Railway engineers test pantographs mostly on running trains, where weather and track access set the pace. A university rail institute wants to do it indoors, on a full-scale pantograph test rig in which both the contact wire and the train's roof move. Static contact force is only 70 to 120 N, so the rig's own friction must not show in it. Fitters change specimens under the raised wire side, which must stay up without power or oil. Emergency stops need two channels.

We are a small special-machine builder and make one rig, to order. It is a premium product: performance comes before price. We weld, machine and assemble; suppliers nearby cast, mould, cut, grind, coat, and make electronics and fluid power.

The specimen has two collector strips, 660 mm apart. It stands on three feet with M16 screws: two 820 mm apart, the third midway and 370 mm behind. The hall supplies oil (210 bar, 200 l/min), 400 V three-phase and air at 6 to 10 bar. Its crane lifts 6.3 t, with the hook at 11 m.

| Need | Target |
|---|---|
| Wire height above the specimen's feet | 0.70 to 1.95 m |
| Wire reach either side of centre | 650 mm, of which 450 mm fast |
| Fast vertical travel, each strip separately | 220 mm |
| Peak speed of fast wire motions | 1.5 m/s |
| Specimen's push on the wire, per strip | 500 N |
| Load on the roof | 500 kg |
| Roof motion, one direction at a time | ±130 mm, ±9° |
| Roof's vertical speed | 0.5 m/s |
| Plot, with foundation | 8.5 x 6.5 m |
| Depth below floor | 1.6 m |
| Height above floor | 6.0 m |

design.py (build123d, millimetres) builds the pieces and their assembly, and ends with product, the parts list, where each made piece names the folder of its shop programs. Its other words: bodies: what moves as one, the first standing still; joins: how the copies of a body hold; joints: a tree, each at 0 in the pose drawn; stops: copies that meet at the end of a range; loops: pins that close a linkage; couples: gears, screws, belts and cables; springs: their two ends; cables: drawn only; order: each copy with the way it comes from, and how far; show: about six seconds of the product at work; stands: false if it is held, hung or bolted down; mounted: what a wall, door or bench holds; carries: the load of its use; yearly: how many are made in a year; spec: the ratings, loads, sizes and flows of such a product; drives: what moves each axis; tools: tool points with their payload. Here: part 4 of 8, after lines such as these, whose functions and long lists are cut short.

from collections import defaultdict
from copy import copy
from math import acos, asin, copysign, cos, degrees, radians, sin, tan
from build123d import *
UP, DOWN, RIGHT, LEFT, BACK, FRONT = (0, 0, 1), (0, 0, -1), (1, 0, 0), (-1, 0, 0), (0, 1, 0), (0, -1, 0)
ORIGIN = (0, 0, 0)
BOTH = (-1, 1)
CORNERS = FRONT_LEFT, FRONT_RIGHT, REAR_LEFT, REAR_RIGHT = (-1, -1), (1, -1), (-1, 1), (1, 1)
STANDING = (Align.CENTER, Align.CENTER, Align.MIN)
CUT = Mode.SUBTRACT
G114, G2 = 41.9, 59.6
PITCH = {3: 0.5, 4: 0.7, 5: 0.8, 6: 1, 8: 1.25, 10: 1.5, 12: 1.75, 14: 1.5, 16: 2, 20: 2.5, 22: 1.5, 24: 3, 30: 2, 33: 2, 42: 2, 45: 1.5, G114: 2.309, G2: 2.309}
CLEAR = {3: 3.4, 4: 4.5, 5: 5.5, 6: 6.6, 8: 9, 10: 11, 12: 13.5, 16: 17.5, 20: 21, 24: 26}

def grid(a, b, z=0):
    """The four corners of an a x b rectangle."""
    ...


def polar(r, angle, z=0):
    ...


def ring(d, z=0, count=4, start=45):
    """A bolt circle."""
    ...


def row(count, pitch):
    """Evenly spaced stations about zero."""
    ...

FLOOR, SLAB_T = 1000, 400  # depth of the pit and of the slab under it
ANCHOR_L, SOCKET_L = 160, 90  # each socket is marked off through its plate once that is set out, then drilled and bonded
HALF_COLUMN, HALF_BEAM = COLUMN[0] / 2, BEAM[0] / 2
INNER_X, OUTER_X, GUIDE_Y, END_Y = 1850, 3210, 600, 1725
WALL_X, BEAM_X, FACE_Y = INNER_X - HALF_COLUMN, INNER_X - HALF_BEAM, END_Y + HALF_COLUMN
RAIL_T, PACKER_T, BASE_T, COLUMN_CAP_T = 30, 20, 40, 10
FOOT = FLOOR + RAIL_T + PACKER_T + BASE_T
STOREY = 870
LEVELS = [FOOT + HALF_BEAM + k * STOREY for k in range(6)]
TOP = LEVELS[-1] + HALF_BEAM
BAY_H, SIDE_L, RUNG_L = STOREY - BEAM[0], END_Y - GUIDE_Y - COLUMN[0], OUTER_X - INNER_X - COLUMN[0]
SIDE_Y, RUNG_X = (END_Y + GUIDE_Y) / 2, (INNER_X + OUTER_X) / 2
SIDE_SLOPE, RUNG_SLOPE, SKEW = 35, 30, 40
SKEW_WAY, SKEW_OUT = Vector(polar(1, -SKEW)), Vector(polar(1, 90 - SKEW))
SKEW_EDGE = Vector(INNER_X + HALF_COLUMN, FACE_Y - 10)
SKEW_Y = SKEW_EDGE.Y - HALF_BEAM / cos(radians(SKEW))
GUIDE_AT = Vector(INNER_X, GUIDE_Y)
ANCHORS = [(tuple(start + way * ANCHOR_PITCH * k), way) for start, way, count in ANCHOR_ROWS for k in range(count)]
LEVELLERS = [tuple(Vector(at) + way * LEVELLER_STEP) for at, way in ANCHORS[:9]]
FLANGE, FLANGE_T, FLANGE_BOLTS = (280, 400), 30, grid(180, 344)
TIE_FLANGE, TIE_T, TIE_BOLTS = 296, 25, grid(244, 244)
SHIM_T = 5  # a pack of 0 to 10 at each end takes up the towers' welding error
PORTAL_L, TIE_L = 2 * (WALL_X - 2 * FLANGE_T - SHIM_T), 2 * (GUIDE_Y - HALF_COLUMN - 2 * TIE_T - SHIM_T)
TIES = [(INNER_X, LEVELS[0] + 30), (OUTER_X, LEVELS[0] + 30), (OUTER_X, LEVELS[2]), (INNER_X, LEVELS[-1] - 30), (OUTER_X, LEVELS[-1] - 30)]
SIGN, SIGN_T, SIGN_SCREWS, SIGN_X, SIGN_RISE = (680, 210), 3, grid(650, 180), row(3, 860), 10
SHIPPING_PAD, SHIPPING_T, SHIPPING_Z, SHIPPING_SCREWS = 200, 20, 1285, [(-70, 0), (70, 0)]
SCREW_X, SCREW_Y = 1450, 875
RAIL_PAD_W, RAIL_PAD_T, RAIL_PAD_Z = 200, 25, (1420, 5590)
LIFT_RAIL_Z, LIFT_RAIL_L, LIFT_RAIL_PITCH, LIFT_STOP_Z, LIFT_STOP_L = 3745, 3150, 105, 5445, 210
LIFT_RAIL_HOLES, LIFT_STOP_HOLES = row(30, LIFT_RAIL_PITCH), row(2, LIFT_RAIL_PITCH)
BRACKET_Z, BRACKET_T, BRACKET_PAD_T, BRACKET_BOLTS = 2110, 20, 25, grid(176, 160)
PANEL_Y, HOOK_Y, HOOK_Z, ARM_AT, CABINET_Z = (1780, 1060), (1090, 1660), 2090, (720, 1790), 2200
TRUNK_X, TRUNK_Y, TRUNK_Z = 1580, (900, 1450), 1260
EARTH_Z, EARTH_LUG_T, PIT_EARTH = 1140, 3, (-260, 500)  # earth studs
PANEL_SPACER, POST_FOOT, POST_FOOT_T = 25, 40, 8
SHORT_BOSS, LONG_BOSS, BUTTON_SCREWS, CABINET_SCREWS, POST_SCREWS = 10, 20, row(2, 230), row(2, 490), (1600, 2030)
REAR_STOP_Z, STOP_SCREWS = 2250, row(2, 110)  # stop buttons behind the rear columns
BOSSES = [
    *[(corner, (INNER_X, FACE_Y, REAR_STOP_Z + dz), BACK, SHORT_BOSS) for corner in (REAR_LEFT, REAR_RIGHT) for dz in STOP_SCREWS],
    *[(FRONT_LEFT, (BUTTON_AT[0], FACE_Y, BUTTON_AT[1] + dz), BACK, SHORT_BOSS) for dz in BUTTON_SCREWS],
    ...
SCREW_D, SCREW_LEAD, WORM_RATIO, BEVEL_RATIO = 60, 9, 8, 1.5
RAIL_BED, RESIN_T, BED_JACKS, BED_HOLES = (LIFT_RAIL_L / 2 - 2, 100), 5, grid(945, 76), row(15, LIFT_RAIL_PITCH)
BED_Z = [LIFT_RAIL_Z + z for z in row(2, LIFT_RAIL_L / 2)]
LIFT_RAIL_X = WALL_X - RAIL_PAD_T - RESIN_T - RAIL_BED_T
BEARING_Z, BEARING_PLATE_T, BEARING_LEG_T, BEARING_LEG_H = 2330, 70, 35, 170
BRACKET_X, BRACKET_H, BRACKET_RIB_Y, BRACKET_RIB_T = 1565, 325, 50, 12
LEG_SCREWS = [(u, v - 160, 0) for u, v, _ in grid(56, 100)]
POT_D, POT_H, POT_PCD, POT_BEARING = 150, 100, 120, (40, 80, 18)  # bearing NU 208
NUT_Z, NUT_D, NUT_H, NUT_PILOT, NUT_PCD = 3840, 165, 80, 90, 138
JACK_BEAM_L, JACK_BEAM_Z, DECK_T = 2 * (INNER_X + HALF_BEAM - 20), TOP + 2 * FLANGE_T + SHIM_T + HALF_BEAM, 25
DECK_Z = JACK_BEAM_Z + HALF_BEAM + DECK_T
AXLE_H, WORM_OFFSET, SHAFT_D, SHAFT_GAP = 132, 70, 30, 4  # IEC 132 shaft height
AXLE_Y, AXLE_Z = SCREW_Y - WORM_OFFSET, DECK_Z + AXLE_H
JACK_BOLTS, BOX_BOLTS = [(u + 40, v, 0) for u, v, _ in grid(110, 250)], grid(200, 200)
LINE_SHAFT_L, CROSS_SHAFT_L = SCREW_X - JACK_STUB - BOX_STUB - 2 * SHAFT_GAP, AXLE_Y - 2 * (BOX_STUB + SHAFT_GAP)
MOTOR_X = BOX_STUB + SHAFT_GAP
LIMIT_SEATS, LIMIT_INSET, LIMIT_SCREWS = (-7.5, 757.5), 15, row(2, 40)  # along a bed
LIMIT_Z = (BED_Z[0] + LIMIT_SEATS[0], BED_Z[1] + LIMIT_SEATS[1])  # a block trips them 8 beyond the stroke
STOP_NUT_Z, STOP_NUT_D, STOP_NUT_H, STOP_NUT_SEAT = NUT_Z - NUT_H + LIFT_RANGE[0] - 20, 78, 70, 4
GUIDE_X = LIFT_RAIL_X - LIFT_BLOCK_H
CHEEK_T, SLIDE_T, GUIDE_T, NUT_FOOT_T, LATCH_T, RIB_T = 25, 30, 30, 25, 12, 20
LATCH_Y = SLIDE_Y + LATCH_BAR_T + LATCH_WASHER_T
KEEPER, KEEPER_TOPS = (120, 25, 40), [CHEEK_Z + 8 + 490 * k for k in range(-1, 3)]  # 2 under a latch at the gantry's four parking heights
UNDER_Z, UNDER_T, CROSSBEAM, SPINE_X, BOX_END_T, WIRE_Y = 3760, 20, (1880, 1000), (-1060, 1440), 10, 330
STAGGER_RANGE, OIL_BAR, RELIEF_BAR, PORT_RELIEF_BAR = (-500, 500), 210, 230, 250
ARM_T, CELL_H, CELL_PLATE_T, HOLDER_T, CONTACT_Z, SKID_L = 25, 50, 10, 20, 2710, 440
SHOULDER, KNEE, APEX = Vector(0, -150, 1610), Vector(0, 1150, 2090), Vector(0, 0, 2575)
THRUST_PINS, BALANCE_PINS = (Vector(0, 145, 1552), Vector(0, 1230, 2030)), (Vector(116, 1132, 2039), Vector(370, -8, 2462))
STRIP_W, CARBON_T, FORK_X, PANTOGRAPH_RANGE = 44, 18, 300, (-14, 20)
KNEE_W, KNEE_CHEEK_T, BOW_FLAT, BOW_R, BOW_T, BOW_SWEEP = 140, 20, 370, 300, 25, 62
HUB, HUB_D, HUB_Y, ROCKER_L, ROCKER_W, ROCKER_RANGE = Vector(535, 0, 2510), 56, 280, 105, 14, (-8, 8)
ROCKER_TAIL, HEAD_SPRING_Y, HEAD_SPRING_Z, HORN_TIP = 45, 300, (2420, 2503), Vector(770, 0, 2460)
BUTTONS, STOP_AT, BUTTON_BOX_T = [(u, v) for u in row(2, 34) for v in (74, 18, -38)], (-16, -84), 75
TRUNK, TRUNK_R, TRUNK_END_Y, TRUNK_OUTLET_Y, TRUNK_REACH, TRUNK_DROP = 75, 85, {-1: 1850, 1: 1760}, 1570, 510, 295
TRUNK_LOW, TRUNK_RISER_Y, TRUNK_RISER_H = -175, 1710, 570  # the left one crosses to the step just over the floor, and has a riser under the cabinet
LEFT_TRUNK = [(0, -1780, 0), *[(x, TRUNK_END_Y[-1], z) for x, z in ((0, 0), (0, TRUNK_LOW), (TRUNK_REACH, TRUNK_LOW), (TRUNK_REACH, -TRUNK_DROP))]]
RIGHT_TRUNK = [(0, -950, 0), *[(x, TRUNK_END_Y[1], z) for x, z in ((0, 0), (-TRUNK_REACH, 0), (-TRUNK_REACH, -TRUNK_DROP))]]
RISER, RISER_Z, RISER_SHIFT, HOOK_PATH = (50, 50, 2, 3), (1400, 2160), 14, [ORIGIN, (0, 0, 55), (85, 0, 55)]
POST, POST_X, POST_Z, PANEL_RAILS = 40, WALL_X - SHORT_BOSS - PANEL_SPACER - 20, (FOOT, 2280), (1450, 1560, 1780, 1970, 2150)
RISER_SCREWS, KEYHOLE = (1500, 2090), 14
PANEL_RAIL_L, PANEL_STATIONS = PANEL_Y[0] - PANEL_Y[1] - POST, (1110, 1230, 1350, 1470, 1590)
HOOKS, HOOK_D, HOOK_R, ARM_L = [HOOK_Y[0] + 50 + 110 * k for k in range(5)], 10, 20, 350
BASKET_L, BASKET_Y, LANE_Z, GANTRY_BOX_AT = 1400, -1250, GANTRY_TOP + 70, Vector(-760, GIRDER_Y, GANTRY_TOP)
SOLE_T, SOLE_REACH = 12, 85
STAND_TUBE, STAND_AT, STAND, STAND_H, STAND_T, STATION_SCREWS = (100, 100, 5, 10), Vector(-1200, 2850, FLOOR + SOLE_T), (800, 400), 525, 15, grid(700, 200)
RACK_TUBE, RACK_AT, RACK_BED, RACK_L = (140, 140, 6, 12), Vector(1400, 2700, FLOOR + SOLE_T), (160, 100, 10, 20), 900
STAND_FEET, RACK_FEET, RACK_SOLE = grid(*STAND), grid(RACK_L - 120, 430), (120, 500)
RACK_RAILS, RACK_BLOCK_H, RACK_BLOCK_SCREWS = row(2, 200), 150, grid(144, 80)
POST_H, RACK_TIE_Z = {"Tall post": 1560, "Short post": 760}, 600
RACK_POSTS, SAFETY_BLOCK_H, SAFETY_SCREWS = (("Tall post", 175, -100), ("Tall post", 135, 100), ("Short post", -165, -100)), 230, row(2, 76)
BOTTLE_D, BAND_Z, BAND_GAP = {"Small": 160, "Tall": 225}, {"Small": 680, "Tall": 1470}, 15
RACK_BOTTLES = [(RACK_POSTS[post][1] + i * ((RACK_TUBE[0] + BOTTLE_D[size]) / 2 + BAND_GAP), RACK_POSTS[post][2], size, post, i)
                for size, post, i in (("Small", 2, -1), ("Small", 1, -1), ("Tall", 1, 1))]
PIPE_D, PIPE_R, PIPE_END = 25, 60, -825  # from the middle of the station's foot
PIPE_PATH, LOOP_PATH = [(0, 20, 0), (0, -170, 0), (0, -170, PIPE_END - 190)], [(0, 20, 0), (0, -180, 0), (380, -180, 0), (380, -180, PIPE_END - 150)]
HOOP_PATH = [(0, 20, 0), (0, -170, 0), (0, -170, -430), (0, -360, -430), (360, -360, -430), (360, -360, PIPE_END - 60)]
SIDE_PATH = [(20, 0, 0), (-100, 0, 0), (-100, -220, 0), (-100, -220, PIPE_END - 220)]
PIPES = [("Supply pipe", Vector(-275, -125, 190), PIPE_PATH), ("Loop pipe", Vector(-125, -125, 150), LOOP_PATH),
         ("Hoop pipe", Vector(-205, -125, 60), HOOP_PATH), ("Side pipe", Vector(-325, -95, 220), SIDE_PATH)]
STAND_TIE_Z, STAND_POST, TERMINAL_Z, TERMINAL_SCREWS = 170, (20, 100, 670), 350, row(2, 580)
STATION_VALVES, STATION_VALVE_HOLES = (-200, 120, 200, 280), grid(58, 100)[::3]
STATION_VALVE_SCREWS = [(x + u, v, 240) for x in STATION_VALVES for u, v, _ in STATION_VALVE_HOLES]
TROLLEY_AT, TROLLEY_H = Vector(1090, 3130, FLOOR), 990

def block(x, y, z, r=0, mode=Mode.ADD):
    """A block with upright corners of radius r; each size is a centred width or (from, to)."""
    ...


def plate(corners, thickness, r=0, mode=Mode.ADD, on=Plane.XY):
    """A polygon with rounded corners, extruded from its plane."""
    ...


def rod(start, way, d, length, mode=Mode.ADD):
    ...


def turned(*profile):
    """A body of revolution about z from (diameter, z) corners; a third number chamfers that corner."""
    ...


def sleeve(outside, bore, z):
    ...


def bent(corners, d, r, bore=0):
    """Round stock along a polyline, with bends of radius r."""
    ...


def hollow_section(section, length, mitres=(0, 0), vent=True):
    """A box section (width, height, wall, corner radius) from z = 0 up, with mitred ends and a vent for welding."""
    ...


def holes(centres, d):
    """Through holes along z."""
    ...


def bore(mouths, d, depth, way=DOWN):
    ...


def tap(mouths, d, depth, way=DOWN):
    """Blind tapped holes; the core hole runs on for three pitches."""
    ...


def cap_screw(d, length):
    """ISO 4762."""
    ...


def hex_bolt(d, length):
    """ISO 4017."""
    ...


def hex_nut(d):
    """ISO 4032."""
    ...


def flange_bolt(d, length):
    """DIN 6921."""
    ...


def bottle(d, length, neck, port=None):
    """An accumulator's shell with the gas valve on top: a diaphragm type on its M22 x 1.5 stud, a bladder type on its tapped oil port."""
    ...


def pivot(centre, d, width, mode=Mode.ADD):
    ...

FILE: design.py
def bow(under, thickness, width, sweep):
    """A layer of the collector's curve, from a depth under its running face."""
    with BuildSketch(Plane.XZ) as outline:
        with BuildLine():
            for r in (BOW_R - under, BOW_R - under - thickness):
                Line((-BOW_FLAT, r - BOW_R), (BOW_FLAT, r - BOW_R))
            for i in BOTH:
                Line(*[CenterArc((i * BOW_FLAT, -BOW_R), r, 90, -i * sweep) @ 1 for r in (BOW_R - under, BOW_R - under - thickness)])
        make_face()
    extrude(outline.sketch, width / 2, both=True)


def make_pantograph_head():
    """The apex tube, with a rocker's bearing tube and a shelf for its springs at each end."""
    with BuildPart() as piece:
        pivot(APEX, 44, 900)
        stop, shelf = ROCKER_RANGE[1] + degrees(asin((ROCKER_W / 2 + 4) / 45)), HEAD_SPRING_Z[0]
        for i in BOTH:
            hub = Vector(i * HUB.X, 0, HUB.Z)
            tail = hub.X + i * ROCKER_TAIL
            pivot(APEX + (i * (FORK_X + 34.1), 0, 0), 60, 12)
            plate([(i * 415, APEX.Z + 26), (i * 470, APEX.Z + 26), (hub.X + i * 20, HUB.Z), (hub.X + i * 20, shelf), (tail, shelf), (tail, shelf - 12),
                   (hub.X - i * 20, shelf - 12), (hub.X - i * 20, HUB.Z - 20), (i * 415, APEX.Z - 26)], 50, on=Plane.XZ.offset(-25))
            rod(hub - (0, HUB_Y, 0), BACK, HUB_D, 2 * HUB_Y)
            block((tail - 13, tail + 13), 2 * HEAD_SPRING_Y + 40, (shelf - 14, shelf))
            block(tuple(sorted((hub.X, hub.X - i * 50))), (-HUB_Y, 10 - HUB_Y), (HUB.Z - 25, HUB.Z + 25))
            for angle in (-stop, stop):  # the pins that end a rocker's swing
                x, z, _ = polar(45, angle)
                rod(hub + (-i * x, -HUB_Y, z), FRONT, 8, 68)
            rod(hub - (0, HUB_Y, 0), BACK, 24.1, 2 * HUB_Y, CUT)
        x = BALANCE_PINS[1].X + 11.1
        block((x, x + 12), (BALANCE_PINS[1].Y - 18, 18), (BALANCE_PINS[1].Z - 18, APEX.Z))
        pivot(BALANCE_PINS[1], 16, 30)
    return piece.part


def make_head_rocker():
    """A shaft with a lever under each bow, and a tail for each spring."""
    with BuildPart() as piece:
        rod((0, -WIRE_Y - 16, 0), BACK, 24, 2 * WIRE_Y + 32)
        for j in BOTH:
            way, lever = (0, j, 0), tuple(sorted((j * (WIRE_Y + 6.1), j * (WIRE_Y + 16))))
            rod((0, j * (HUB_Y + 0.1), 0), way, 44, WIRE_Y + 15.9 - HUB_Y)
            block((-ROCKER_L, 0), lever, ROCKER_W)
            rod((-ROCKER_L, j * (WIRE_Y - 8), 0), way, 12, 24)
            block((0, ROCKER_TAIL + 12), (j * HEAD_SPRING_Y - 12, j * HEAD_SPRING_Y + 12), 2 * (HUB.Z - HEAD_SPRING_Z[1]))
    return piece.part


def make_rocker_cap():
    with BuildPart() as piece:
        turned((0, 0), (HUB_D, 0), (HUB_D, 14, 6), (0, 14))
    return piece.part


def make_pin_cap():
    with BuildPart() as piece:
        turned((0, 0), (26, 0), (26, 12, 4), (0, 12))
    return piece.part


def make_head_spring():
    """A tension spring on screwed-in plugs, 70 long when free, 8 N/mm; drawn as a tube"""
    with BuildPart() as piece:
        sleeve(20, 14, (0, HEAD_SPRING_Z[1] - HEAD_SPRING_Z[0]))
    return piece.part


def make_collector_bow():
    with BuildPart() as piece:
        bow(CARBON_T, BOW_T, STRIP_W, BOW_SWEEP)
        for i in BOTH:
            x, z = i * (HUB.X - ROCKER_L), HUB.Z - CONTACT_Z
            block((x - 12, x + 12), 12, (z - 14, -45))
            block((x - 26, x + 26), 30, (-75, -45))
            rod((x, -6, z), BACK, 12.1, 12, CUT)
        block((x - 9, x + 9), 12, (z - 6.05, z + 6.05), mode=CUT)  # the right pin runs in a slot
    return piece.part


def make_head_horn():
    """Ties the two bows together and lifts a stray wire back onto them."""
    with BuildPart() as piece:
        x, z, _ = polar(BOW_R - CARBON_T - BOW_T / 2, 94 - BOW_SWEEP)
        root = Vector(BOW_FLAT + x, WIRE_Y - STRIP_W / 2, CONTACT_Z - BOW_R + z) - HORN_TIP
        for j in BOTH:
            bent([(root.X, j * root.Y, root.Z), (root.X, j * (root.Y - 40), root.Z), (-25, j * 90, 30), ORIGIN], 12, 50)
        with Locations(Rot(0, 35, 0)):
            Box(60, 44, 60)
    return piece.part


def make_carbon_strip():
    with BuildPart() as piece:
        bow(0, CARBON_T, STRIP_W - 4, BOW_SWEEP - 14)
    return piece.part


# ---------------------------------------------------------------- controls and fittings
def make_button_box():
    with BuildPart() as piece:
        block(104, 250, (0, BUTTON_BOX_T), 8)
        holes([(0, v) for v in BUTTON_SCREWS], CLEAR[8])
        bore([(0, v, BUTTON_BOX_T) for v in BUTTON_SCREWS], 15, BUTTON_BOX_T - 8)
        rod((0, -125, 35), FRONT, 26, 24)
        for u, v in BUTTONS:
            block((u - 14, u + 14), (v + 17, v + 32), (BUTTON_BOX_T, BUTTON_BOX_T + 2))
    return piece.part


def button():
    turned((0, 0), (29, 0), (29, 12, 1), (23, 12), (23, 15, 1), (0, 15))


def make_push_button():
    with BuildPart() as piece:
        button()
    return piece.part


def make_start_button():
    with BuildPart() as piece:
        button()
    return piece.part


def mushroom():
    turned((0, 0), (26, 0), (22, 18), (40, 18), (40, 32, 5), (0, 32))


def make_stop_button():
    with BuildPart() as piece:
        mushroom()
    return piece.part


def make_stop_collar():
    with BuildPart() as piece:
        sleeve(46, 26, (0, 2))
    return piece.part


def guard_foot():
    block(40, 135, (0, 8), 4)
    holes([(0, v) for v in STOP_SCREWS], CLEAR[8])


def make_stop_station():
    with BuildPart() as piece:
        guard_foot()
        block(80, 80, (0, 65), 8)
    return piece.part


def make_station_button():
    with BuildPart() as piece:
        mushroom()
    return piece.part


def make_area_scanner():
    with BuildPart() as piece:
        guard_foot()
        block(110, (-42, 0), (0, 120), 10)
        rod((0, 0, 70), BACK, 90, 40)
    return piece.part


def make_key_reader():
    with BuildPart() as piece:
        block(112, 68, (0, 30), 3)
        block(100, 30, (28, 30), mode=CUT)
        block((-42, -26), (-110, -34), (4, 20))
        Hole(CLEAR[8] / 2)
        bore([(0, 0, 30)], 15, 22)
    return piece.part


def make_beacon():
    with BuildPart() as piece:
        block(60, (-15, 75), (0, 8), 5)
        rod((0, 45, 8), UP, 58, 50)
        Hole(CLEAR[8] / 2)
    return piece.part


def make_pendant():
    with BuildPart() as piece:
        plate([(60, 45), (60, -40), (42, -55), (46, -165), (-46, -165), (-42, -55), (-60, -40), (-60, 45)], 42, 11)
        fillet(edges().group_by(Axis.Z)[-1], 5)
        rod((0, -165, 20), FRONT, 20, 60)
        for width, z in ((8, (0, 3)), (15, (3, 13))):  # the keyhole that it hangs by
            bore([(0, v, z[0]) for v in (0, -KEYHOLE)], width + 0.04, z[1] - z[0], UP)
            block(width + 0.04, (-KEYHOLE, 0), z, mode=CUT)
        bore([(0, -KEYHOLE, 0)], 14, 3, UP)
    return piece.part


def make_pendant_bezel():
    with BuildPart() as piece:
        block(82, (-24, 28), (0, 1), 2)
        block(8, (-45, -24), (0, 1))
        block(66, (-155, -42), (0, 1), 2)
        with Locations(*[(u, v - 98, 1) for u in row(3, 19) for v in row(8, 13)]):
            Box(12, 8, 2, align=STANDING)
    return piece.part


def make_pendant_display():
    with BuildPart() as piece:
        block(68, (-16, 20), (0, 1))
    return piece.part


def make_pendant_stop():
    with BuildPart() as piece:
        turned((0, 0), (14, 0), (14, 10), (29, 10), (29, 20, 3), (0, 20))
    return piece.part


def make_junction_cabinet():
    with BuildPart() as piece:
        block(40, 530, (0, 8))
        block(400, 450, (0, 200), 6)
        rod((200, -100, 120), RIGHT, 60, 30)
        holes([(0, v) for v in CABINET_SCREWS], CLEAR[8])
    return piece.part


def make_earth_lug():
    with BuildPart() as piece:
        rod(ORIGIN, UP, 17, EARTH_LUG_T)
        block((0, 16), 9, (0, EARTH_LUG_T))
        block((15, 28), 8, (0, 6))
        Hole(4.2)
    return piece.part


def make_hook_rail():
    with BuildPart() as piece:
        block((HOOK_Y[0] - 25, HOOK_Y[1] + 25), 30, (0, 8), 2)
        holes([(y, 0) for y in HOOK_Y], CLEAR[8])
    return piece.part


def make_cable_hook():
    with BuildPart() as piece:
        bent(HOOK_PATH, HOOK_D, HOOK_R)
    return piece.part


def slotted_profile(length):
    """A 40 x 40 building profile with a slot in each face."""
    side = [(20, -20), (20, -4), (14, -4), (14, 4), (20, 4)]
    plate([tuple(Vector(corner).rotate(Axis.Z, angle)) for angle in range(0, 360, 90) for corner in side], length, 1)


def make_panel_post():
    with BuildPart() as piece:
        slotted_profile(POST_Z[1] - POST_Z[0])
        for way, heights in ((LEFT, POST_SCREWS), (FRONT, PANEL_RAILS)):
            for i in BOTH:
                bore([Vector(way) * (i * 20) + (0, 0, z - POST_Z[0]) for z in heights], 15, 8, Vector(way) * -i)
            bore([Vector(way) * -20 + (0, 0, z - POST_Z[0]) for z in heights], CLEAR[8], POST, way)
        bore([(0, 20, z - POST_Z[0]) for z in RISER_SCREWS], 6, POST, FRONT)
        bore([(0, 20, POST_FOOT)], 8, POST, FRONT)
    return piece.part


def make_panel_rail():
    with BuildPart() as piece:
        slotted_profile(PANEL_RAIL_L)
        tap([ORIGIN], 8, 22, UP)
        tap([(0, 0, PANEL_RAIL_L)], 8, 22)
        bore([(20, 0, y - PANEL_Y[1] - 20) for y in PANEL_STATIONS], 6, POST, LEFT)
    return piece.part


def make_post_foot():
    with BuildPart() as piece:
        block((0, 60), POST, (0, POST_FOOT_T))
        block((0, POST_FOOT_T), POST, (0, 60))
        holes([(POST_FOOT, 0)], CLEAR[8])
        bore([(0, 0, POST_FOOT)], CLEAR[8], POST_FOOT_T, RIGHT)
    return piece.part


def make_panel_spacer():
    """Stands the air panel clear of the shipping pad"""
    with BuildPart() as piece:
        sleeve(30, CLEAR[8], (0, PANEL_SPACER))
    return piece.part


def make_cable_arm():
    with BuildPart() as piece:
        slotted_profile(ARM_L)
        tap([ORIGIN], 8, 26, UP)
        bore([(20, 0, ARM_L - 15)], 6, POST, LEFT)
    return piece.part


def make_arm_stud():
    with BuildPart() as piece:
        rod(ORIGIN, DOWN, 8, 30)
    return piece.part


def make_cable_eye():
    with BuildPart() as piece:
        turned((0, -20), (6, -20), (6, 0), (22, 0), (22, 4), (12, 4), (12, 62, 1), (0, 62))
        rod((-4, 0, 99), RIGHT, 78, 8)
        rod((-4, 0, 99), RIGHT, 72, 8, CUT)
    return piece.part


def trunking(corners):
    """Lidded steel trunking with its bends, lying on brackets that are screwed to it from below."""
    with BuildLine() as path:
        FilletPolyline(*corners, radius=TRUNK_R)
    with BuildSketch(Plane(corners[0], RIGHT, BACK)) as section:
        Rectangle(TRUNK, TRUNK)
        Rectangle(TRUNK - 3, TRUNK - 3, mode=CUT)
    sweep(section.sketch, path.wire())
    for at in trunk_nuts(corners):
        rod(at, UP, 12, 8)
    bore(trunk_nuts(corners), 6, 8, UP)
    bore([(0, y, TRUNK / 2) for y in (-860, 480, 860)], 50, 2)  # knock-outs


def trunk_nuts(corners):
    return [(0, j * y, -TRUNK / 2) for j in BOTH for y in TRUNK_Y if j * y > corners[0][1]]


def make_left_trunking():
    with BuildPart() as piece:
        trunking(LEFT_TRUNK)
        for size, foot, mode in ((TRUNK, TRUNK / 2, Mode.ADD), (TRUNK - 3, 0, CUT)):
            block(size, (TRUNK_RISER_Y - size / 2, TRUNK_RISER_Y + size / 2), (foot, TRUNK_RISER_H), mode=mode)
        for y in (-1650, -1150, 250):  # joint straps
            block(TRUNK + 4, (y - 15, y + 15), TRUNK + 4)
            block(TRUNK - 3, (y - 15, y + 15), TRUNK - 3, mode=CUT)
    return piece.part


def make_right_trunking():
    with BuildPart() as piece:
        trunking(RIGHT_TRUNK)
        bore([(0, TRUNK_OUTLET_Y, TRUNK / 2)], 50, 2)
    return piece.part


def make_riser_duct():
    with BuildPart() as piece:
        hollow_section(RISER, RISER_Z[1] - RISER_Z[0], vent=False)
        bore([(-RISER[0] / 2, RISER_SHIFT, z - RISER_Z[0]) for z in RISER_SCREWS], CLEAR[6], RISER[2], RIGHT)
        bore([(RISER[0] / 2, RISER_SHIFT, z - RISER_Z[0]) for z in RISER_SCREWS], 13, RISER[2], LEFT)
    return piece.part


def make_cable_basket():
    with BuildPart() as piece:
        for y, z in ((-48, 78), (-48, 40), (-25, 2), (25, 2), (48, 40), (48, 78)):
            block((0, BASKET_L), (y - 2, y + 2), (z - 2, z + 2))
        for x in range(0, BASKET_L, 100):
            plate([(-50, 80), (-50, 0), (50, 0), (50, 80), (46, 80), (46, 4), (-46, 4), (-46, 80)], 4, on=Plane.YZ.offset(x))
        block((BASKET_L - 4, BASKET_L), 100, (0, 80))
    return piece.part


def air_body(width, height, depth):
    """A fitting's body with the sunk screw that holds it on the panel."""
    block(width, height, (0, depth), 5)
    Hole(CLEAR[6] / 2)
    bore([(0, 0, depth)], 11, depth - 10)


def regulator(width):
    air_body(width, 70, 130)
    bore([(0, 0, 130)], 14, 12)
    bore([(0, 35, 85)], 30, 14, FRONT)


def regulator_threads():
    return female(14, [(0, 0, 130)], 12) + female(30, [(0, 35, 85)], 14, FRONT)


def make_filter_regulator():
    with BuildPart() as piece:
        regulator(80)
        rod((0, -35, 85), FRONT, 68, 130)
    return piece.part


def make_air_regulator():
    with BuildPart() as piece:
        regulator(60)
    return piece.part


def make_regulator_knob():
    with BuildPart() as piece:
        turned((0, -10), (30, -10), (30, 0), (54, 0), (48, 85, 4), (0, 85))
    return piece.part


def make_air_gauge():
    with BuildPart() as piece:
        turned((0, -9), (14, -9), (14, 0), (54, 0, 4), (54, 28), (48, 28), (48, 24), (0, 24))
    return piece.part


def make_pressure_controller():
    with BuildPart() as piece:
        air_body(70, (-25, 110), 140)
    return piece.part


def make_air_valve():
    with BuildPart() as piece:
        air_body(44, (-70, 90), 80)
        block(36, (90, 130), (30, 100), 3)
        block(40, (-60, -10), (80, 125), 3)
    return piece.part


def make_pressure_switch():
    with BuildPart() as piece:
        air_body(50, 60, 70)
        block(50, (12, 70), (40, 100), 4)
        block(36, (20, 62), (98, 100), mode=CUT)
    return piece.part


def make_switch_display():
    with BuildPart() as piece:
        block(36, (20, 62), (98, 101))
    return piece.part


def make_air_distributor():
    with BuildPart() as piece:
        air_body(50, 110, 50)
        for v in row(4, 26):
            rod((25, v, 25), RIGHT, 16, 16)
    return piece.part


def make_air_silencer():
    with BuildPart() as piece:
        rod((0, -25, 90), FRONT, 40, 85)
        for v in range(4):  # the cage round its felt
            rod((0, -30 - 25 * v, 90), FRONT, 48, 5)
        with Locations(*[Pos(0, -70, 90) * Rot(0, angle, 0) for angle in range(0, 180, 45)]):
            Box(47, 76, 4)
    return piece.part


# ---------------------------------------------------------------- hydraulic supply
def make_sole_plate():
    with BuildPart() as piece:
        block((-60, SOLE_REACH + 30), 120, (0, SOLE_T), 8)
        holes([(SOLE_REACH, 0)], CLEAR[16])
    return piece.part


def make_stand_leg():
    with BuildPart() as piece:
        hollow_section(STAND_TUBE, STAND_H, vent=False)
    return piece.part


def make_stand_rail():
    with BuildPart() as piece:
        hollow_section(STAND_TUBE, STAND[0] + STAND_TUBE[0], vent=False)
    return piece.part


def make_stand_tie():
    with BuildPart() as piece:
        hollow_section(STAND_TUBE, STAND[0] - STAND_TUBE[0])
    return piece.part


def make_stand_post():
    with BuildPart() as piece:
        block((0, STAND_POST[2]), STAND_POST[1], (0, STAND_POST[0]))
        holes([(TERMINAL_Z + u, 0) for u in TERMINAL_SCREWS], 8)
    return piece.part


def make_terminal_box():
    with BuildPart() as piece:
        block(610, 40, (0, 8))
        block(540, 300, (0, 180), 6)
        holes([(u, 0) for u in TERMINAL_SCREWS], CLEAR[8])
    return piece.part


def make_stand_top():
    with BuildPart() as piece:
        block(STAND[0] + 80, STAND[1] + 60, (0, STAND_T), 10)
        holes(STATION_SCREWS, 12)
    return piece.part


def make_station_block():
    with BuildPart() as piece:
        block(740, 250, (0, 15), 8)
        block(650, 250, (15, 240), 4)
        with Locations(*[Plane((x, -125, z), z_dir=FRONT) for x, z in [*[(x + 70, 60) for x in row(6, 80)], *[(x + 50, 195) for x in row(3, 80)], (-275, 110), (-200, 195)]]):
            Cylinder(14, 6, align=STANDING)
        rod((212, -125, 200), FRONT, 63, 25)  # pressure gauge
        bore([(212, -150, 200)], 55, 3, BACK)
        bore([(0, 0, 240)], 22, 16)
        bore(STATION_VALVE_SCREWS, 8, 24)
        holes(STATION_SCREWS, CLEAR[12])
        for _, port, path in PIPES:
            rod(port, -Vector(path[0]), 38, 16)  # union nut
            bore([port + path[0]], PIPE_D, 36, -Vector(path[0]))
    return piece.part


def make_station_valve():
    with BuildPart() as piece:
        block(76, 130, (0, 90), 4)
        rod((0, -110, 108), BACK, 42, 220)
        holes(STATION_VALVE_HOLES, CLEAR[8])
    return piece.part


def make_supply_pipe():
    with BuildPart() as piece:
        bent(PIPE_PATH, PIPE_D, PIPE_R, PIPE_D - 6)
    return piece.part


def make_loop_pipe():
    with BuildPart() as piece:
        bent(LOOP_PATH, PIPE_D, PIPE_R, PIPE_D - 6)
    return piece.part


def make_hoop_pipe():
    with BuildPart() as piece:
        bent(HOOP_PATH, PIPE_D, PIPE_R, PIPE_D - 6)
    return piece.part


def make_side_pipe():
    with BuildPart() as piece:
        bent(SIDE_PATH, PIPE_D, PIPE_R, PIPE_D - 6)
    return piece.part


def make_rack_bed():
    with BuildPart() as piece:
        hollow_section(RACK_BED, RACK_L, vent=False)
        bore([(v, RACK_BED[1] / 2, RACK_L / 2 + x + u) for x, *_ in RACK_BOTTLES for u, v, _ in RACK_BLOCK_SCREWS], 8, RACK_BED[2], FRONT)
    return piece.part


def make_rack_sole():
    with BuildPart() as piece:
        block(*RACK_SOLE, (0, SOLE_T), 8)
        holes([(0, y) for _, y, _ in RACK_FEET[:2]], CLEAR[16])
    return piece.part


def make_rack_block():
    with BuildPart() as piece:
        block(166, 110, (0, 20), 6)
        block(120, 150, (0, RACK_BLOCK_H), 4)
        rod((0, -75, 85), FRONT, 55, 8)  # plug
        holes(RACK_BLOCK_SCREWS, CLEAR[8])
        bore([(u, 0, RACK_BLOCK_H) for u in SAFETY_SCREWS], 10, 20)
    return piece.part


def make_tall_post():
    with BuildPart() as piece:
        hollow_section(RACK_TUBE, POST_H["Tall post"], vent=False)
    return piece.part


def make_short_post():
    with BuildPart() as piece:
        hollow_section(RACK_TUBE, POST_H["Short post"], vent=False)
    return piece.part


def make_rack_tie():
    with BuildPart() as piece:
        hollow_section(STAND_TUBE, RACK_POSTS[0][1] - RACK_POSTS[2][1] - RACK_TUBE[0])
    return piece.part


def make_lifting_eye():
    with BuildPart() as piece:
        block(110, (-40, 90), (0, 12), 10)
        holes([(0, 45)], 50)
    return piece.part


def safety_block(port):
    """With the adapter for its accumulator's oil port."""
    block(100, 90, (0, 130), 4)
    rod((0, 0, 130), UP, 56, SAFETY_BLOCK_H - 130)
    rod((0, 0, SAFETY_BLOCK_H), UP, port, 22)
    holes([(u, 0) for u in SAFETY_SCREWS], CLEAR[10])


def make_safety_block():
    with BuildPart() as piece:
        safety_block(G114)
    return piece.part


def make_large_safety_block():
    with BuildPart() as piece:
        safety_block(G2)
        block(58, 76, (SAFETY_BLOCK_H - 20, SAFETY_BLOCK_H), 20)
    return piece.part


def bottle_band(d):
    """A band with its tension lug and the saddle that is welded to a post."""
    rod((0, 0, -15), UP, d + 6, 30)
    block((-d / 2 - BAND_GAP, 0), 70, 30)
    block(50, (-d / 2 - 16, 0), 20)
    Hole(d / 2 + 0.02)


def make_small_band():
    with BuildPart() as piece:
        bottle_band(BOTTLE_D["Small"])
    return piece.part


def make_tall_band():
    with BuildPart() as piece:
        bottle_band(BOTTLE_D["Tall"])
    return piece.part


def make_small_accumulator():
    with BuildPart() as piece:
        bottle(BOTTLE_D["Small"], 380, 20, G114)
    return piece.part


def make_tall_accumulator():
    with BuildPart() as piece:
        bottle(BOTTLE_D["Tall"], 1630, 100, G2)
        rod((0, 0, 1730), UP, 36, 70)
    return piece.part


def make_trolley():
    with BuildPart() as piece:
        for x, y, _ in grid(720, 360):
            block((x - 15, x + 15), (y - 15, y + 15), (0, TROLLEY_H))
        for z in (TROLLEY_H / 2, TROLLEY_H):
            block(760, 400, (z - 30, z))
            block(680, 320, (z - 30, z - 3), mode=CUT)
    return piece.part


def make_monitor():
    with BuildPart() as piece:
        block(300, 200, (0, 15), 20)
        block(70, (10, 40), (15, 200))
        block(630, (-30, 10), (65, 490), 4)
        block(580, (-30, -27), (110, 465), mode=CUT)
    return piece.part


# ---------------------------------------------------------------- fasteners
def make_cap_screw_m3x6():
    return cap_screw(3, 6)


def make_cap_screw_m4x12():
    return cap_screw(4, 12)


def make_cap_screw_m5x12():
    return cap_screw(5, 12)


def make_cap_screw_m6x12():
    return cap_screw(6, 12)


def make_cap_screw_m6x16():
    return cap_screw(6, 16)


def make_cap_screw_m6x20():
    return cap_screw(6, 20)


def make_cap_screw_m6x25():
    return cap_screw(6, 25)


def make_cap_screw_m6x30():
    return cap_screw(6, 30)


def make_cap_screw_m6x35():
    return cap_screw(6, 35)


def make_cap_screw_m6x100():
    return cap_screw(6, 100)


def make_cap_screw_m8x12():
    return cap_screw(8, 12)


def make_cap_screw_m8x16():
    return cap_screw(8, 16)


def make_cap_screw_m8x20():
    return cap_screw(8, 20)


def make_cap_screw_m8x30():
    return cap_screw(8, 30)


def make_cap_screw_m8x50():
    return cap_screw(8, 50)


def make_cap_screw_m8x60():
    return cap_screw(8, 60)


def make_cap_screw_m8x65():
    return cap_screw(8, 65)


def make_cap_screw_m8x80():
    return cap_screw(8, 80)


def make_cap_screw_m8x110():
    return cap_screw(8, 110)


def make_cap_screw_m10x40():
    return cap_screw(10, 40)


def make_cap_screw_m10x70():
    return cap_screw(10, 70)


def make_cap_screw_m10x90():
    return cap_screw(10, 90)


def make_cap_screw_m10x100():
    return cap_screw(10, 100)


def make_cap_screw_m10x110():
    return cap_screw(10, 110)


def make_cap_screw_m10x120():
    return cap_screw(10, 120)


def make_cap_screw_m10x130():
    return cap_screw(10, 130)


def make_cap_screw_m10x140():
    return cap_screw(10, 140)


def make_cap_screw_m10x180():
    return cap_screw(10, 180)


def make_cap_screw_m12x25():
    return cap_screw(12, 25)


def make_cap_screw_m12x30():
    return cap_screw(12, 30)


def make_cap_screw_m12x40():
    return cap_screw(12, 40)


def make_cap_screw_m12x45():
    return cap_screw(12, 45)


def make_cap_screw_m12x50():
    return cap_screw(12, 50)


def make_cap_screw_m12x80():
    return cap_screw(12, 80)


def make_cap_screw_m12x100():
    return cap_screw(12, 100)


def make_cap_screw_m12x150():
    return cap_screw(12, 150)


def make_cap_screw_m16x35():
    return cap_screw(16, 35)


def make_cap_screw_m16x40():
    return cap_screw(16, 40)


def make_cap_screw_m16x45():
    return cap_screw(16, 45)


def make_cap_screw_m16x50():
    return cap_screw(16, 50)


def make_cap_screw_m16x55():
    return cap_screw(16, 55)


def make_hex_bolt_m16x30():
    return hex_bolt(16, 30)


def make_hex_bolt_m16x40():
    return hex_bolt(16, 40)


def make_hex_bolt_m16x80():
    return hex_bolt(16, 80)


def make_hex_bolt_m24x100():
    return hex_bolt(24, 100)


def make_hex_bolt_m24x160():
    return hex_bolt(24, 160)


def make_hex_nut_m10():
    return hex_nut(10)


def make_hex_nut_m16():
    return hex_nut(16)


def make_hex_nut_m24():
    return hex_nut(24)


def make_flange_bolt_m16x50():
    return flange_bolt(16, 50)


def make_flange_bolt_m20x60():
    return flange_bolt(20, 60)


# ---------------------------------------------------------------- where each copy goes, and in what order
PLACES, BODIES, JOINS = defaultdict(list), defaultdict(list, frame=[]), []
JOINTS, STOPS, LOOPS, COUPLES, DRIVES, SPRINGS, CABLES, FLOWS = [], [], [], [], [], [], [], []


def on_slab(point):
    """A point whose height is from the bottom of the pit, in the product's frame."""
    return Vector(point) + (0, 0, SLAB_T)


def square_to(way):
    """A level direction at right angles to way."""
    x, y, _ = way
    return RIGHT if abs(x) < 1e-9 else (-y / x, 1, 0)


class Bench:
    """A sub-assembly. Its sizes are mirrored to the corner side, then moved to base."""

    def __init__(self, name, body="frame", base=Location(), side=(1, 1)):
        self.name, self.body, self.base, self.side, self.steps = name, body, Plane(base), side, []

    def corner(self, side):
        """The same sub-assembly, worked on at another corner."""
        twin = copy(self)
        twin.side = side
        return twin

    def on(self, body, base=Location()):
        """The same sub-assembly, worked on at another body and place."""
        twin = copy(self)
        twin.body, twin.base = body, Plane(base)
        return twin

    def spot(self, point):
        x, y, z = point
        return self.base.from_local_coords((x * self.side[0], y * self.side[1], z))

    def way(self, direction):
        return (self.spot(direction) - self.base.origin).normalized()

    def place(self, piece, at=ORIGIN, z=UP, x=None, flat=0, body=None, **joins):
        """Records a copy and its joins. A plate of thickness flat is turned over at a mirrored corner."""
        at, x, z = self.spot(at), self.way(x or square_to(z)), self.way(z)
        if flat and self.side[0] != self.side[1]:
            at, z = at + z * flat, -z
        PLACES[piece].append(Plane(on_slab(at), x_dir=x, z_dir=z).location)
        name = f"{piece}-{len(PLACES[piece])}"
        BODIES[body or self.body].append(name)
        for how, others in joins.items():
            JOINS.extend([name, other, how] for other in ([others] if isinstance(others, str) else others))
        return name

    def step(self, names, way=UP, travel=300, **more):
        self.steps.append({"put": names, "from": self.way(way), "travel": travel, **more})
        return names

    def put(self, piece, at=ORIGIN, z=UP, x=None, way=None, travel=300, **more):
        return self.step([self.place(piece, at, z, x, **more)], way or z, travel)[0]

    def many(self, piece, points, z=UP, x=None, way=None, travel=100, **more):
        return self.step([self.place(piece, point, z, x, **more) for point in points], way or z, travel)

    def unit(self, pieces, at=ORIGIN, z=UP, x=None, way=None, travel=300):
        """The parts of a bought unit, each with the body that carries it."""
        return self.step([self.place(piece, at, z, x, body=body) for piece, body in pieces.items()], way or z, travel)

    def in_place(self, how, names):
        self.steps.append({"put": names, "in_place": how})

    def lead(self, names, *moves):
        """A way in round corners, given from the place outward."""
        self.steps.append({"put": names, "path": [self.way(move) * Vector(move).length for move in moves]})

    def screws(self, d, length, points, z=UP, kind="Cap screw", body=None, sunk=0, then=()):
        for point in points:
            name, travel = self.place(f"{kind} M{d}x{length}", point, z, body=body), length + 2 + sunk
            self.lead([name], Vector(z) * travel, *then) if then else self.step([name], z, travel)

    def bolts(self, d, length, points, z=UP, **more):
        self.screws(d, length, points, z, "Hex bolt", **more)

    def site_bolts(self, d, length, points, z=UP, **more):
        self.screws(d, length, points, z, "Flange bolt", **more)

    def take(self, other, way=UP, travel=500, then=()):
        self.steps.append({"group": other.name, "steps": other.steps})
        self.lead(["@" + other.name], Vector(way) * travel, *then) if then else self.step(["@" + other.name], way, travel)

    def joint(self, name, kind, on, moves, at, axis, **more):
        JOINTS.append({"name": name, "type": kind, "on": on, "moves": moves, "at": on_slab(self.spot(at)), "axis": self.way(axis), **more})

    def oil_way(self, start, end, clear=6):
        FLOWS.append({"of": "hydraulic oil", "bar": OIL_BAR, "in": on_slab(self.spot(start)), "out": on_slab(self.spot(end)), "bore": clear})


def geared(follows, drive, ratio, between):
    COUPLES.append({"follows": follows, "drive": drive, "ratio": ratio, "between": between, "unit": True})


def female(d, mouths, depth, way=DOWN):
    return [{"male": False, "d": d, "pitch": PITCH[d], "from": mouth, "to": Vector(mouth) + Vector(way) * depth} for mouth in mouths]


def male(d, z0, z1, pitch=None):
    return [{"male": True, "d": d, "pitch": pitch or PITCH[d], "from": (0, 0, z0), "to": (0, 0, z1)}]


site = Bench("site")

def weld_tower(side):
    tower = Bench(f"tower {CORNERS.index(side) + 1}", side=side)
    base = tower.put("Base plate", (INNER_X, GUIDE_Y, FOOT - BASE_T), flat=BASE_T)
    feet = [(INNER_X, GUIDE_Y), (INNER_X, END_Y), (OUTER_X, GUIDE_Y)]
    guide, end, outer = columns = [tower.put("Column", (*at, FOOT), x=BACK, weld=base) for at in feet]
    for at, column in zip(feet, columns):
        tower.put("Column cap", (*at, TOP - COLUMN_CAP_T), weld=column)
    sides = [tower.put("Side beam", (INNER_X, GUIDE_Y + HALF_COLUMN, z), BACK, LEFT, way=LEFT, weld=[guide, end]) for z in LEVELS]
    rungs = [tower.put("Rung beam", (INNER_X + HALF_COLUMN, GUIDE_Y, z), RIGHT, way=FRONT, weld=[guide, outer]) for z in LEVELS]
    for bay, z in enumerate(LEVELS[:-1]):
        for piece, middle, level, slope, beams, way in (("Side brace", (INNER_X, SIDE_Y), BACK, SIDE_SLOPE, sides, LEFT),
                                                        ("Rung brace", (RUNG_X, GUIDE_Y), RIGHT, RUNG_SLOPE, rungs, FRONT)):
            level, (run, rise, _) = Vector(level) * (-1) ** bay, polar(1, slope)
            along, across = level * run + Vector(UP) * rise, Vector(UP) * run - level * rise
            tower.put(piece, Vector(*middle, z + STOREY / 2) - along * (BAY_H / 2 / rise), along, across, way=way, weld=beams[bay:bay + 2])
    for z in LEVELS:
        tower.put("Skew beam", (SKEW_EDGE.X, SKEW_Y, z), SKEW_WAY, SKEW_OUT, way=SKEW_OUT, weld=[end, outer])
    tower.put("Flange pad", (WALL_X, END_Y, LEVELS[3]), LEFT, weld=end)
    tower.put("Flange pad", (INNER_X, SCREW_Y, TOP), weld=sides[-1])
    for x, z in TIES:
        tower.put("Tie pad", (x, GUIDE_Y - HALF_COLUMN, z), FRONT, weld=guide if x == INNER_X else outer)
    pad = tower.put("Rail pad", (WALL_X, GUIDE_Y, LIFT_RAIL_Z), LEFT, UP, weld=guide)
    tower.many("Latch keeper", [(WALL_X - RAIL_PAD_T, LATCH_Y + LATCH_T / 2, z) for z in KEEPER_TOPS], LEFT, UP, weld=pad)
    tower.put("Bracket pad", (BEAM_X, SCREW_Y, BRACKET_Z), LEFT, weld=sides[1])
    for y, column in ((GUIDE_Y, guide), (END_Y, end)):
        tower.put("Shipping pad", (WALL_X, y, SHIPPING_Z), LEFT, weld=column)
    for y in TRUNK_Y[:1 if side == FRONT_RIGHT else 2]:
        tower.put("Trunking bracket", (BEAM_X, y, TRUNK_Z - 8), x=LEFT, way=LEFT, weld=sides[0])
    for corner, at, way, length in BOSSES:
        if corner == side:
            member = sides[1] if length == LONG_BOSS else end if at[1] > SIDE_Y else guide
            tower.put("Long boss" if length == LONG_BOSS else "Short boss", at, way, weld=member)
    return tower


def earth(bench, at, face, toward):
    bench.put("Earth lug", at, face, toward, travel=20)
    bench.screws(8, 12, [at + Vector(face) * EARTH_LUG_T], face)


def erect_towers():
    for i in BOTH:
        site.corner((i, 1)).put("Base rail", (INNER_X, 0, FLOOR))
    for side in CORNERS:
        here = site.corner(side)
        here.step([here.place("Packer", GUIDE_AT + at + (0, 0, FLOOR + RAIL_T), x=way) for at, way in ANCHORS])
        here.take(weld_tower(side), UP, 4900)
        here.many("Hex nut M24", [GUIDE_AT + at + (0, 0, FOOT) for at in LEVELLERS])
        here.bolts(24, 100, [GUIDE_AT + at + (0, 0, FLOOR + RAIL_T + 100) for at in LEVELLERS])
        here.bolts(24, ANCHOR_L, [GUIDE_AT + at + (0, 0, FOOT) for at, _ in ANCHORS])
        earth(here, Vector(WALL_X - SHORT_BOSS, GUIDE_Y, EARTH_Z), LEFT, BACK)
        here.many("Pad cover", [(WALL_X - SHIPPING_T, y, SHIPPING_Z) for y in (GUIDE_Y, END_Y)], LEFT)
        here.screws(8, 20, [(WALL_X - SHIPPING_T - 6, y + u, SHIPPING_Z + v) for y in (GUIDE_Y, END_Y) for u, v in SHIPPING_SCREWS], LEFT)


def fit_ties(ties):
    for i in BOTH:
        for x, z in ties:
            tie, way = Bench(f"tie {len(PLACES['Tie']) + 1}", base=Pos(i * x, 0, z)), (i if x == OUTER_X else -i, 0, 0)
            tube = tie.put("Tie", (0, -TIE_L / 2, 0), BACK, UP)
            for j in BOTH:
                tie.put("Tie flange", (0, j * TIE_L / 2, 0), (0, j, 0), weld=tube)
            site.take(tie, way, 350)
            for j in BOTH:
                site.put("Tie shim", (i * x, j * (TIE_L / 2 + TIE_T), z), (0, j, 0), way=way, travel=350)
                site.site_bolts(16, 50, [(i * x + u, j * TIE_L / 2, z + v) for u, v, _ in TIE_BOLTS], (0, -j, 0))


def close_portal():
    for j in BOTH:
        beam = Bench("front portal beam" if j < 0 else "rear portal beam", base=Pos(0, j * END_Y, LEVELS[3]))
        tube = beam.put("Portal beam", (-j * PORTAL_L / 2, 0, 0), (j, 0, 0), (0, j, 0))
        for i in BOTH:
            beam.put("Beam flange", (i * PORTAL_L / 2, 0, 0), (i, 0, 0), weld=tube)
        site.take(beam, (0, j, 0))
        for i in BOTH:
            site.put("Beam shim", (i * (PORTAL_L / 2 + FLANGE_T), j * END_Y, LEVELS[3]), (i, 0, 0), way=(0, j, 0))
            site.site_bolts(20, 60, [(i * PORTAL_L / 2, j * END_Y + u, LEVELS[3] + v) for u, v, _ in FLANGE_BOLTS], (-i, 0, 0), sunk=700)
    y, z = -END_Y - HALF_BEAM, LEVELS[3] + SIGN_RISE
    site.many("Sign board", [(x, y, z) for x in SIGN_X], FRONT)
    site.screws(6, 12, [(x + u, y - SIGN_T, z + v) for x in SIGN_X for u, v, _ in SIGN_SCREWS], FRONT)


def fit_lift_rails():
    for side in CORNERS:
        here, pad = site.corner(side), WALL_X - RAIL_PAD_T
        here.many("Rail bed", [(pad - RESIN_T, GUIDE_Y, z) for z in BED_Z], LEFT, UP)
        here.many("Jacking screw", [(pad - 30, GUIDE_Y + v, z + u) for z in BED_Z for u, v, _ in BED_JACKS], LEFT)
        here.put("Lift rail", (LIFT_RAIL_X, GUIDE_Y, LIFT_RAIL_Z), LEFT, UP)
        here.screws(12, 80, [(LIFT_RAIL_X - 21, GUIDE_Y, LIFT_RAIL_Z + u) for u in LIFT_RAIL_HOLES], LEFT)
        here.in_place("poured", [here.place("Bed resin", (pad, GUIDE_Y, z), LEFT, UP) for z in BED_Z])
        if side[1] > 0:
            x, y = LIFT_RAIL_X + LIMIT_INSET, GUIDE_Y - 50
            here.many("Limit switch", [(x, y, z) for z in LIMIT_Z], FRONT, UP)
            here.screws(6, 25, [(x, y - 18, z + u) for z in LIMIT_Z for u in LIMIT_SCREWS], FRONT)


def fit_lift_stops():
    for here in map(site.corner, CORNERS):
        here.put("Lift stop", (WALL_X - RAIL_PAD_T, GUIDE_Y, LIFT_STOP_Z), LEFT, UP)
        here.screws(12, 150, [(GUIDE_X - GUIDE_T, GUIDE_Y, LIFT_STOP_Z + u) for u in LIFT_STOP_HOLES], LEFT)


def weld_top_frame():
    top, beams = Bench("top frame"), []
    for j in BOTH:
        beams.append(top.put("Jack beam", (-JACK_BEAM_L / 2, j * SCREW_Y, JACK_BEAM_Z), RIGHT, UP, way=DOWN, **({"weld": "Motor deck-1"} if beams else {})))
        if j < 0:
            top.put("Motor deck", (0, 0, DECK_Z - DECK_T), weld=beams)
        for i in BOTH:
            here = top.corner((i, j))
            here.put("Beam flange", (INNER_X, SCREW_Y, TOP + FLANGE_T + SHIM_T), way=DOWN, weld=beams[-1])
            here.put("Beam cap", (JACK_BEAM_L / 2, SCREW_Y, JACK_BEAM_Z), RIGHT, weld=beams[-1])
            here.put("Jack pad", (SCREW_X, SCREW_Y, DECK_Z - DECK_T), x=BACK, weld=beams[-1])
    return top


def hang_screw(side, line, stub):
    here, n = site.corner(side), CORNERS.index(side) + 1
    body, axis = f"screw {n}", Vector(SCREW_X, SCREW_Y)
    coupling = couple_shaft("Line shaft", LINE_SHAFT_L, here.spot((MOTOR_X, AXLE_Y, AXLE_Z)), here.way(RIGHT), line, stub)
    here.step([here.place("Jack case", axis + (0, 0, DECK_Z), x=BACK), here.place("Jack worm", (SCREW_X, AXLE_Y, AXLE_Z), x=BACK, body=line, clamp=coupling)], RIGHT)
    here.screws(16, 45, [axis + (v, u, DECK_Z + 25) for u, v, _ in JACK_BOLTS])
    screw = here.put("Lift screw", axis + (0, 0, DECK_Z), body=body, travel=4200)
    here.put("Jack lid", axis + (0, 0, DECK_Z + 205))
    nut = here.put("Lift nut", axis + (0, 0, NUT_Z), body="gantry", way=DOWN, travel=1750)
    here.screws(12, 100, [axis + at for at in ring(NUT_PCD, NUT_Z - NUT_H)], DOWN, body="gantry", sunk=500, then=[(-600, 0, 0)])
    here.put("Stop nut", axis + (0, 0, STOP_NUT_Z), body=body, way=DOWN, travel=1100)
    here.put("Set screw", axis + (SCREW_D / 2 - STOP_NUT_SEAT + 12, 0, STOP_NUT_Z - STOP_NUT_H / 2), RIGHT, body=body, travel=20)
    bellows = here.put("Bellows", axis + (0, 0, BEARING_Z), way=DOWN, travel=600)
    SPRINGS.append({"copy": bellows, "from": ["frame", on_slab(here.spot(axis + (0, 0, BEARING_Z)))], "to": ["gantry", on_slab(here.spot(axis + (0, 0, NUT_Z - NUT_H)))]})

    bracket = Bench(f"screw bracket {n}", side=side)
    back = bracket.put("Bracket back", (BEAM_X - BRACKET_PAD_T, SCREW_Y, BRACKET_Z), LEFT)
    ribs = [bracket.put("Bracket rib", (BRACKET_X + BRACKET_T, SCREW_Y + y + BRACKET_RIB_T / 2, BEARING_Z), FRONT, flat=BRACKET_RIB_T, way=LEFT, weld=back) for y in row(2, 2 * BRACKET_RIB_Y)]
    bracket.put("Bracket front", (BRACKET_X, SCREW_Y, BEARING_Z), RIGHT, flat=BRACKET_T, way=LEFT, weld=ribs)
    here.take(bracket, LEFT, 40)
    here.screws(16, 40, [(BEAM_X - BRACKET_PAD_T - BRACKET_T, SCREW_Y + u, BRACKET_Z + v) for u, v, _ in BRACKET_BOLTS], LEFT, sunk=700)
    angle = Bench(f"bearing angle {n}", side=side)
    shelf = angle.put("Bearing plate", axis + (0, 0, BEARING_Z - BEARING_PLATE_T))
    angle.put("Bearing leg", (BRACKET_X, SCREW_Y, BEARING_Z), LEFT, (0, -side[0] * side[1], 0), way=DOWN, weld=shelf)
    here.take(angle, DOWN, 350)
    here.screws(12, 40, [(BRACKET_X - BEARING_LEG_T + 13, SCREW_Y + u, BEARING_Z + v) for u, v, _ in LEG_SCREWS], LEFT, sunk=13, then=[(0, 0, -100), (-600, 0, 0)])
    pot = axis + (0, 0, BEARING_Z - BEARING_PLATE_T)
    inner, outer = here.unit({"Foot bearing inner": body, "Foot bearing outer": "frame"}, pot - (0, 0, 10 + POT_BEARING[2]), way=DOWN, travel=80)
    JOINS.append([inner, screw, "press"])
    here.put("Bearing pot", pot, way=DOWN, travel=120, press=outer)
    here.screws(10, 120, [pot + at for at in ring(POT_PCD, -POT_H)], DOWN, sunk=15, then=[(-600, 0, 0)])
    here.put("Turn sensor", pot - (0, 0, POT_H), DOWN, travel=40)

    site.joint(body, "hinge", "frame", body, here.spot(axis + (0, 0, DECK_Z)), UP)
    geared(body, "lift", -360 / SCREW_LEAD, [screw, nut])
    if side[0] < 0:
        geared(line, body, side[1] * WORM_RATIO, [f"Jack worm-{n}", screw])


def couple_shaft(piece, length, start, way, body, stub):
    """A keyed shaft with a coupling at each end, pushed onto a stub."""
    start, way = Vector(start), Vector(way)
    near = site.put("Jaw coupling", start - way * (SHAFT_GAP / 2), way, UP, body=body, clamp=stub)
    keyed = Bench(f"{piece.lower()} {len(PLACES[piece]) + 1}", body)
    shaft = keyed.put(piece, start, x=way, clamp=near)
    keyed.many("Shaft key", [start + way * x + (0, 0, SHAFT_D / 2 - 4) for x in (20, length - 20)], x=way, press=shaft)
    site.take(keyed, way, 100)
    return site.put("Jaw coupling", start + way * (length + SHAFT_GAP / 2), way, UP, body=body, clamp=shaft)
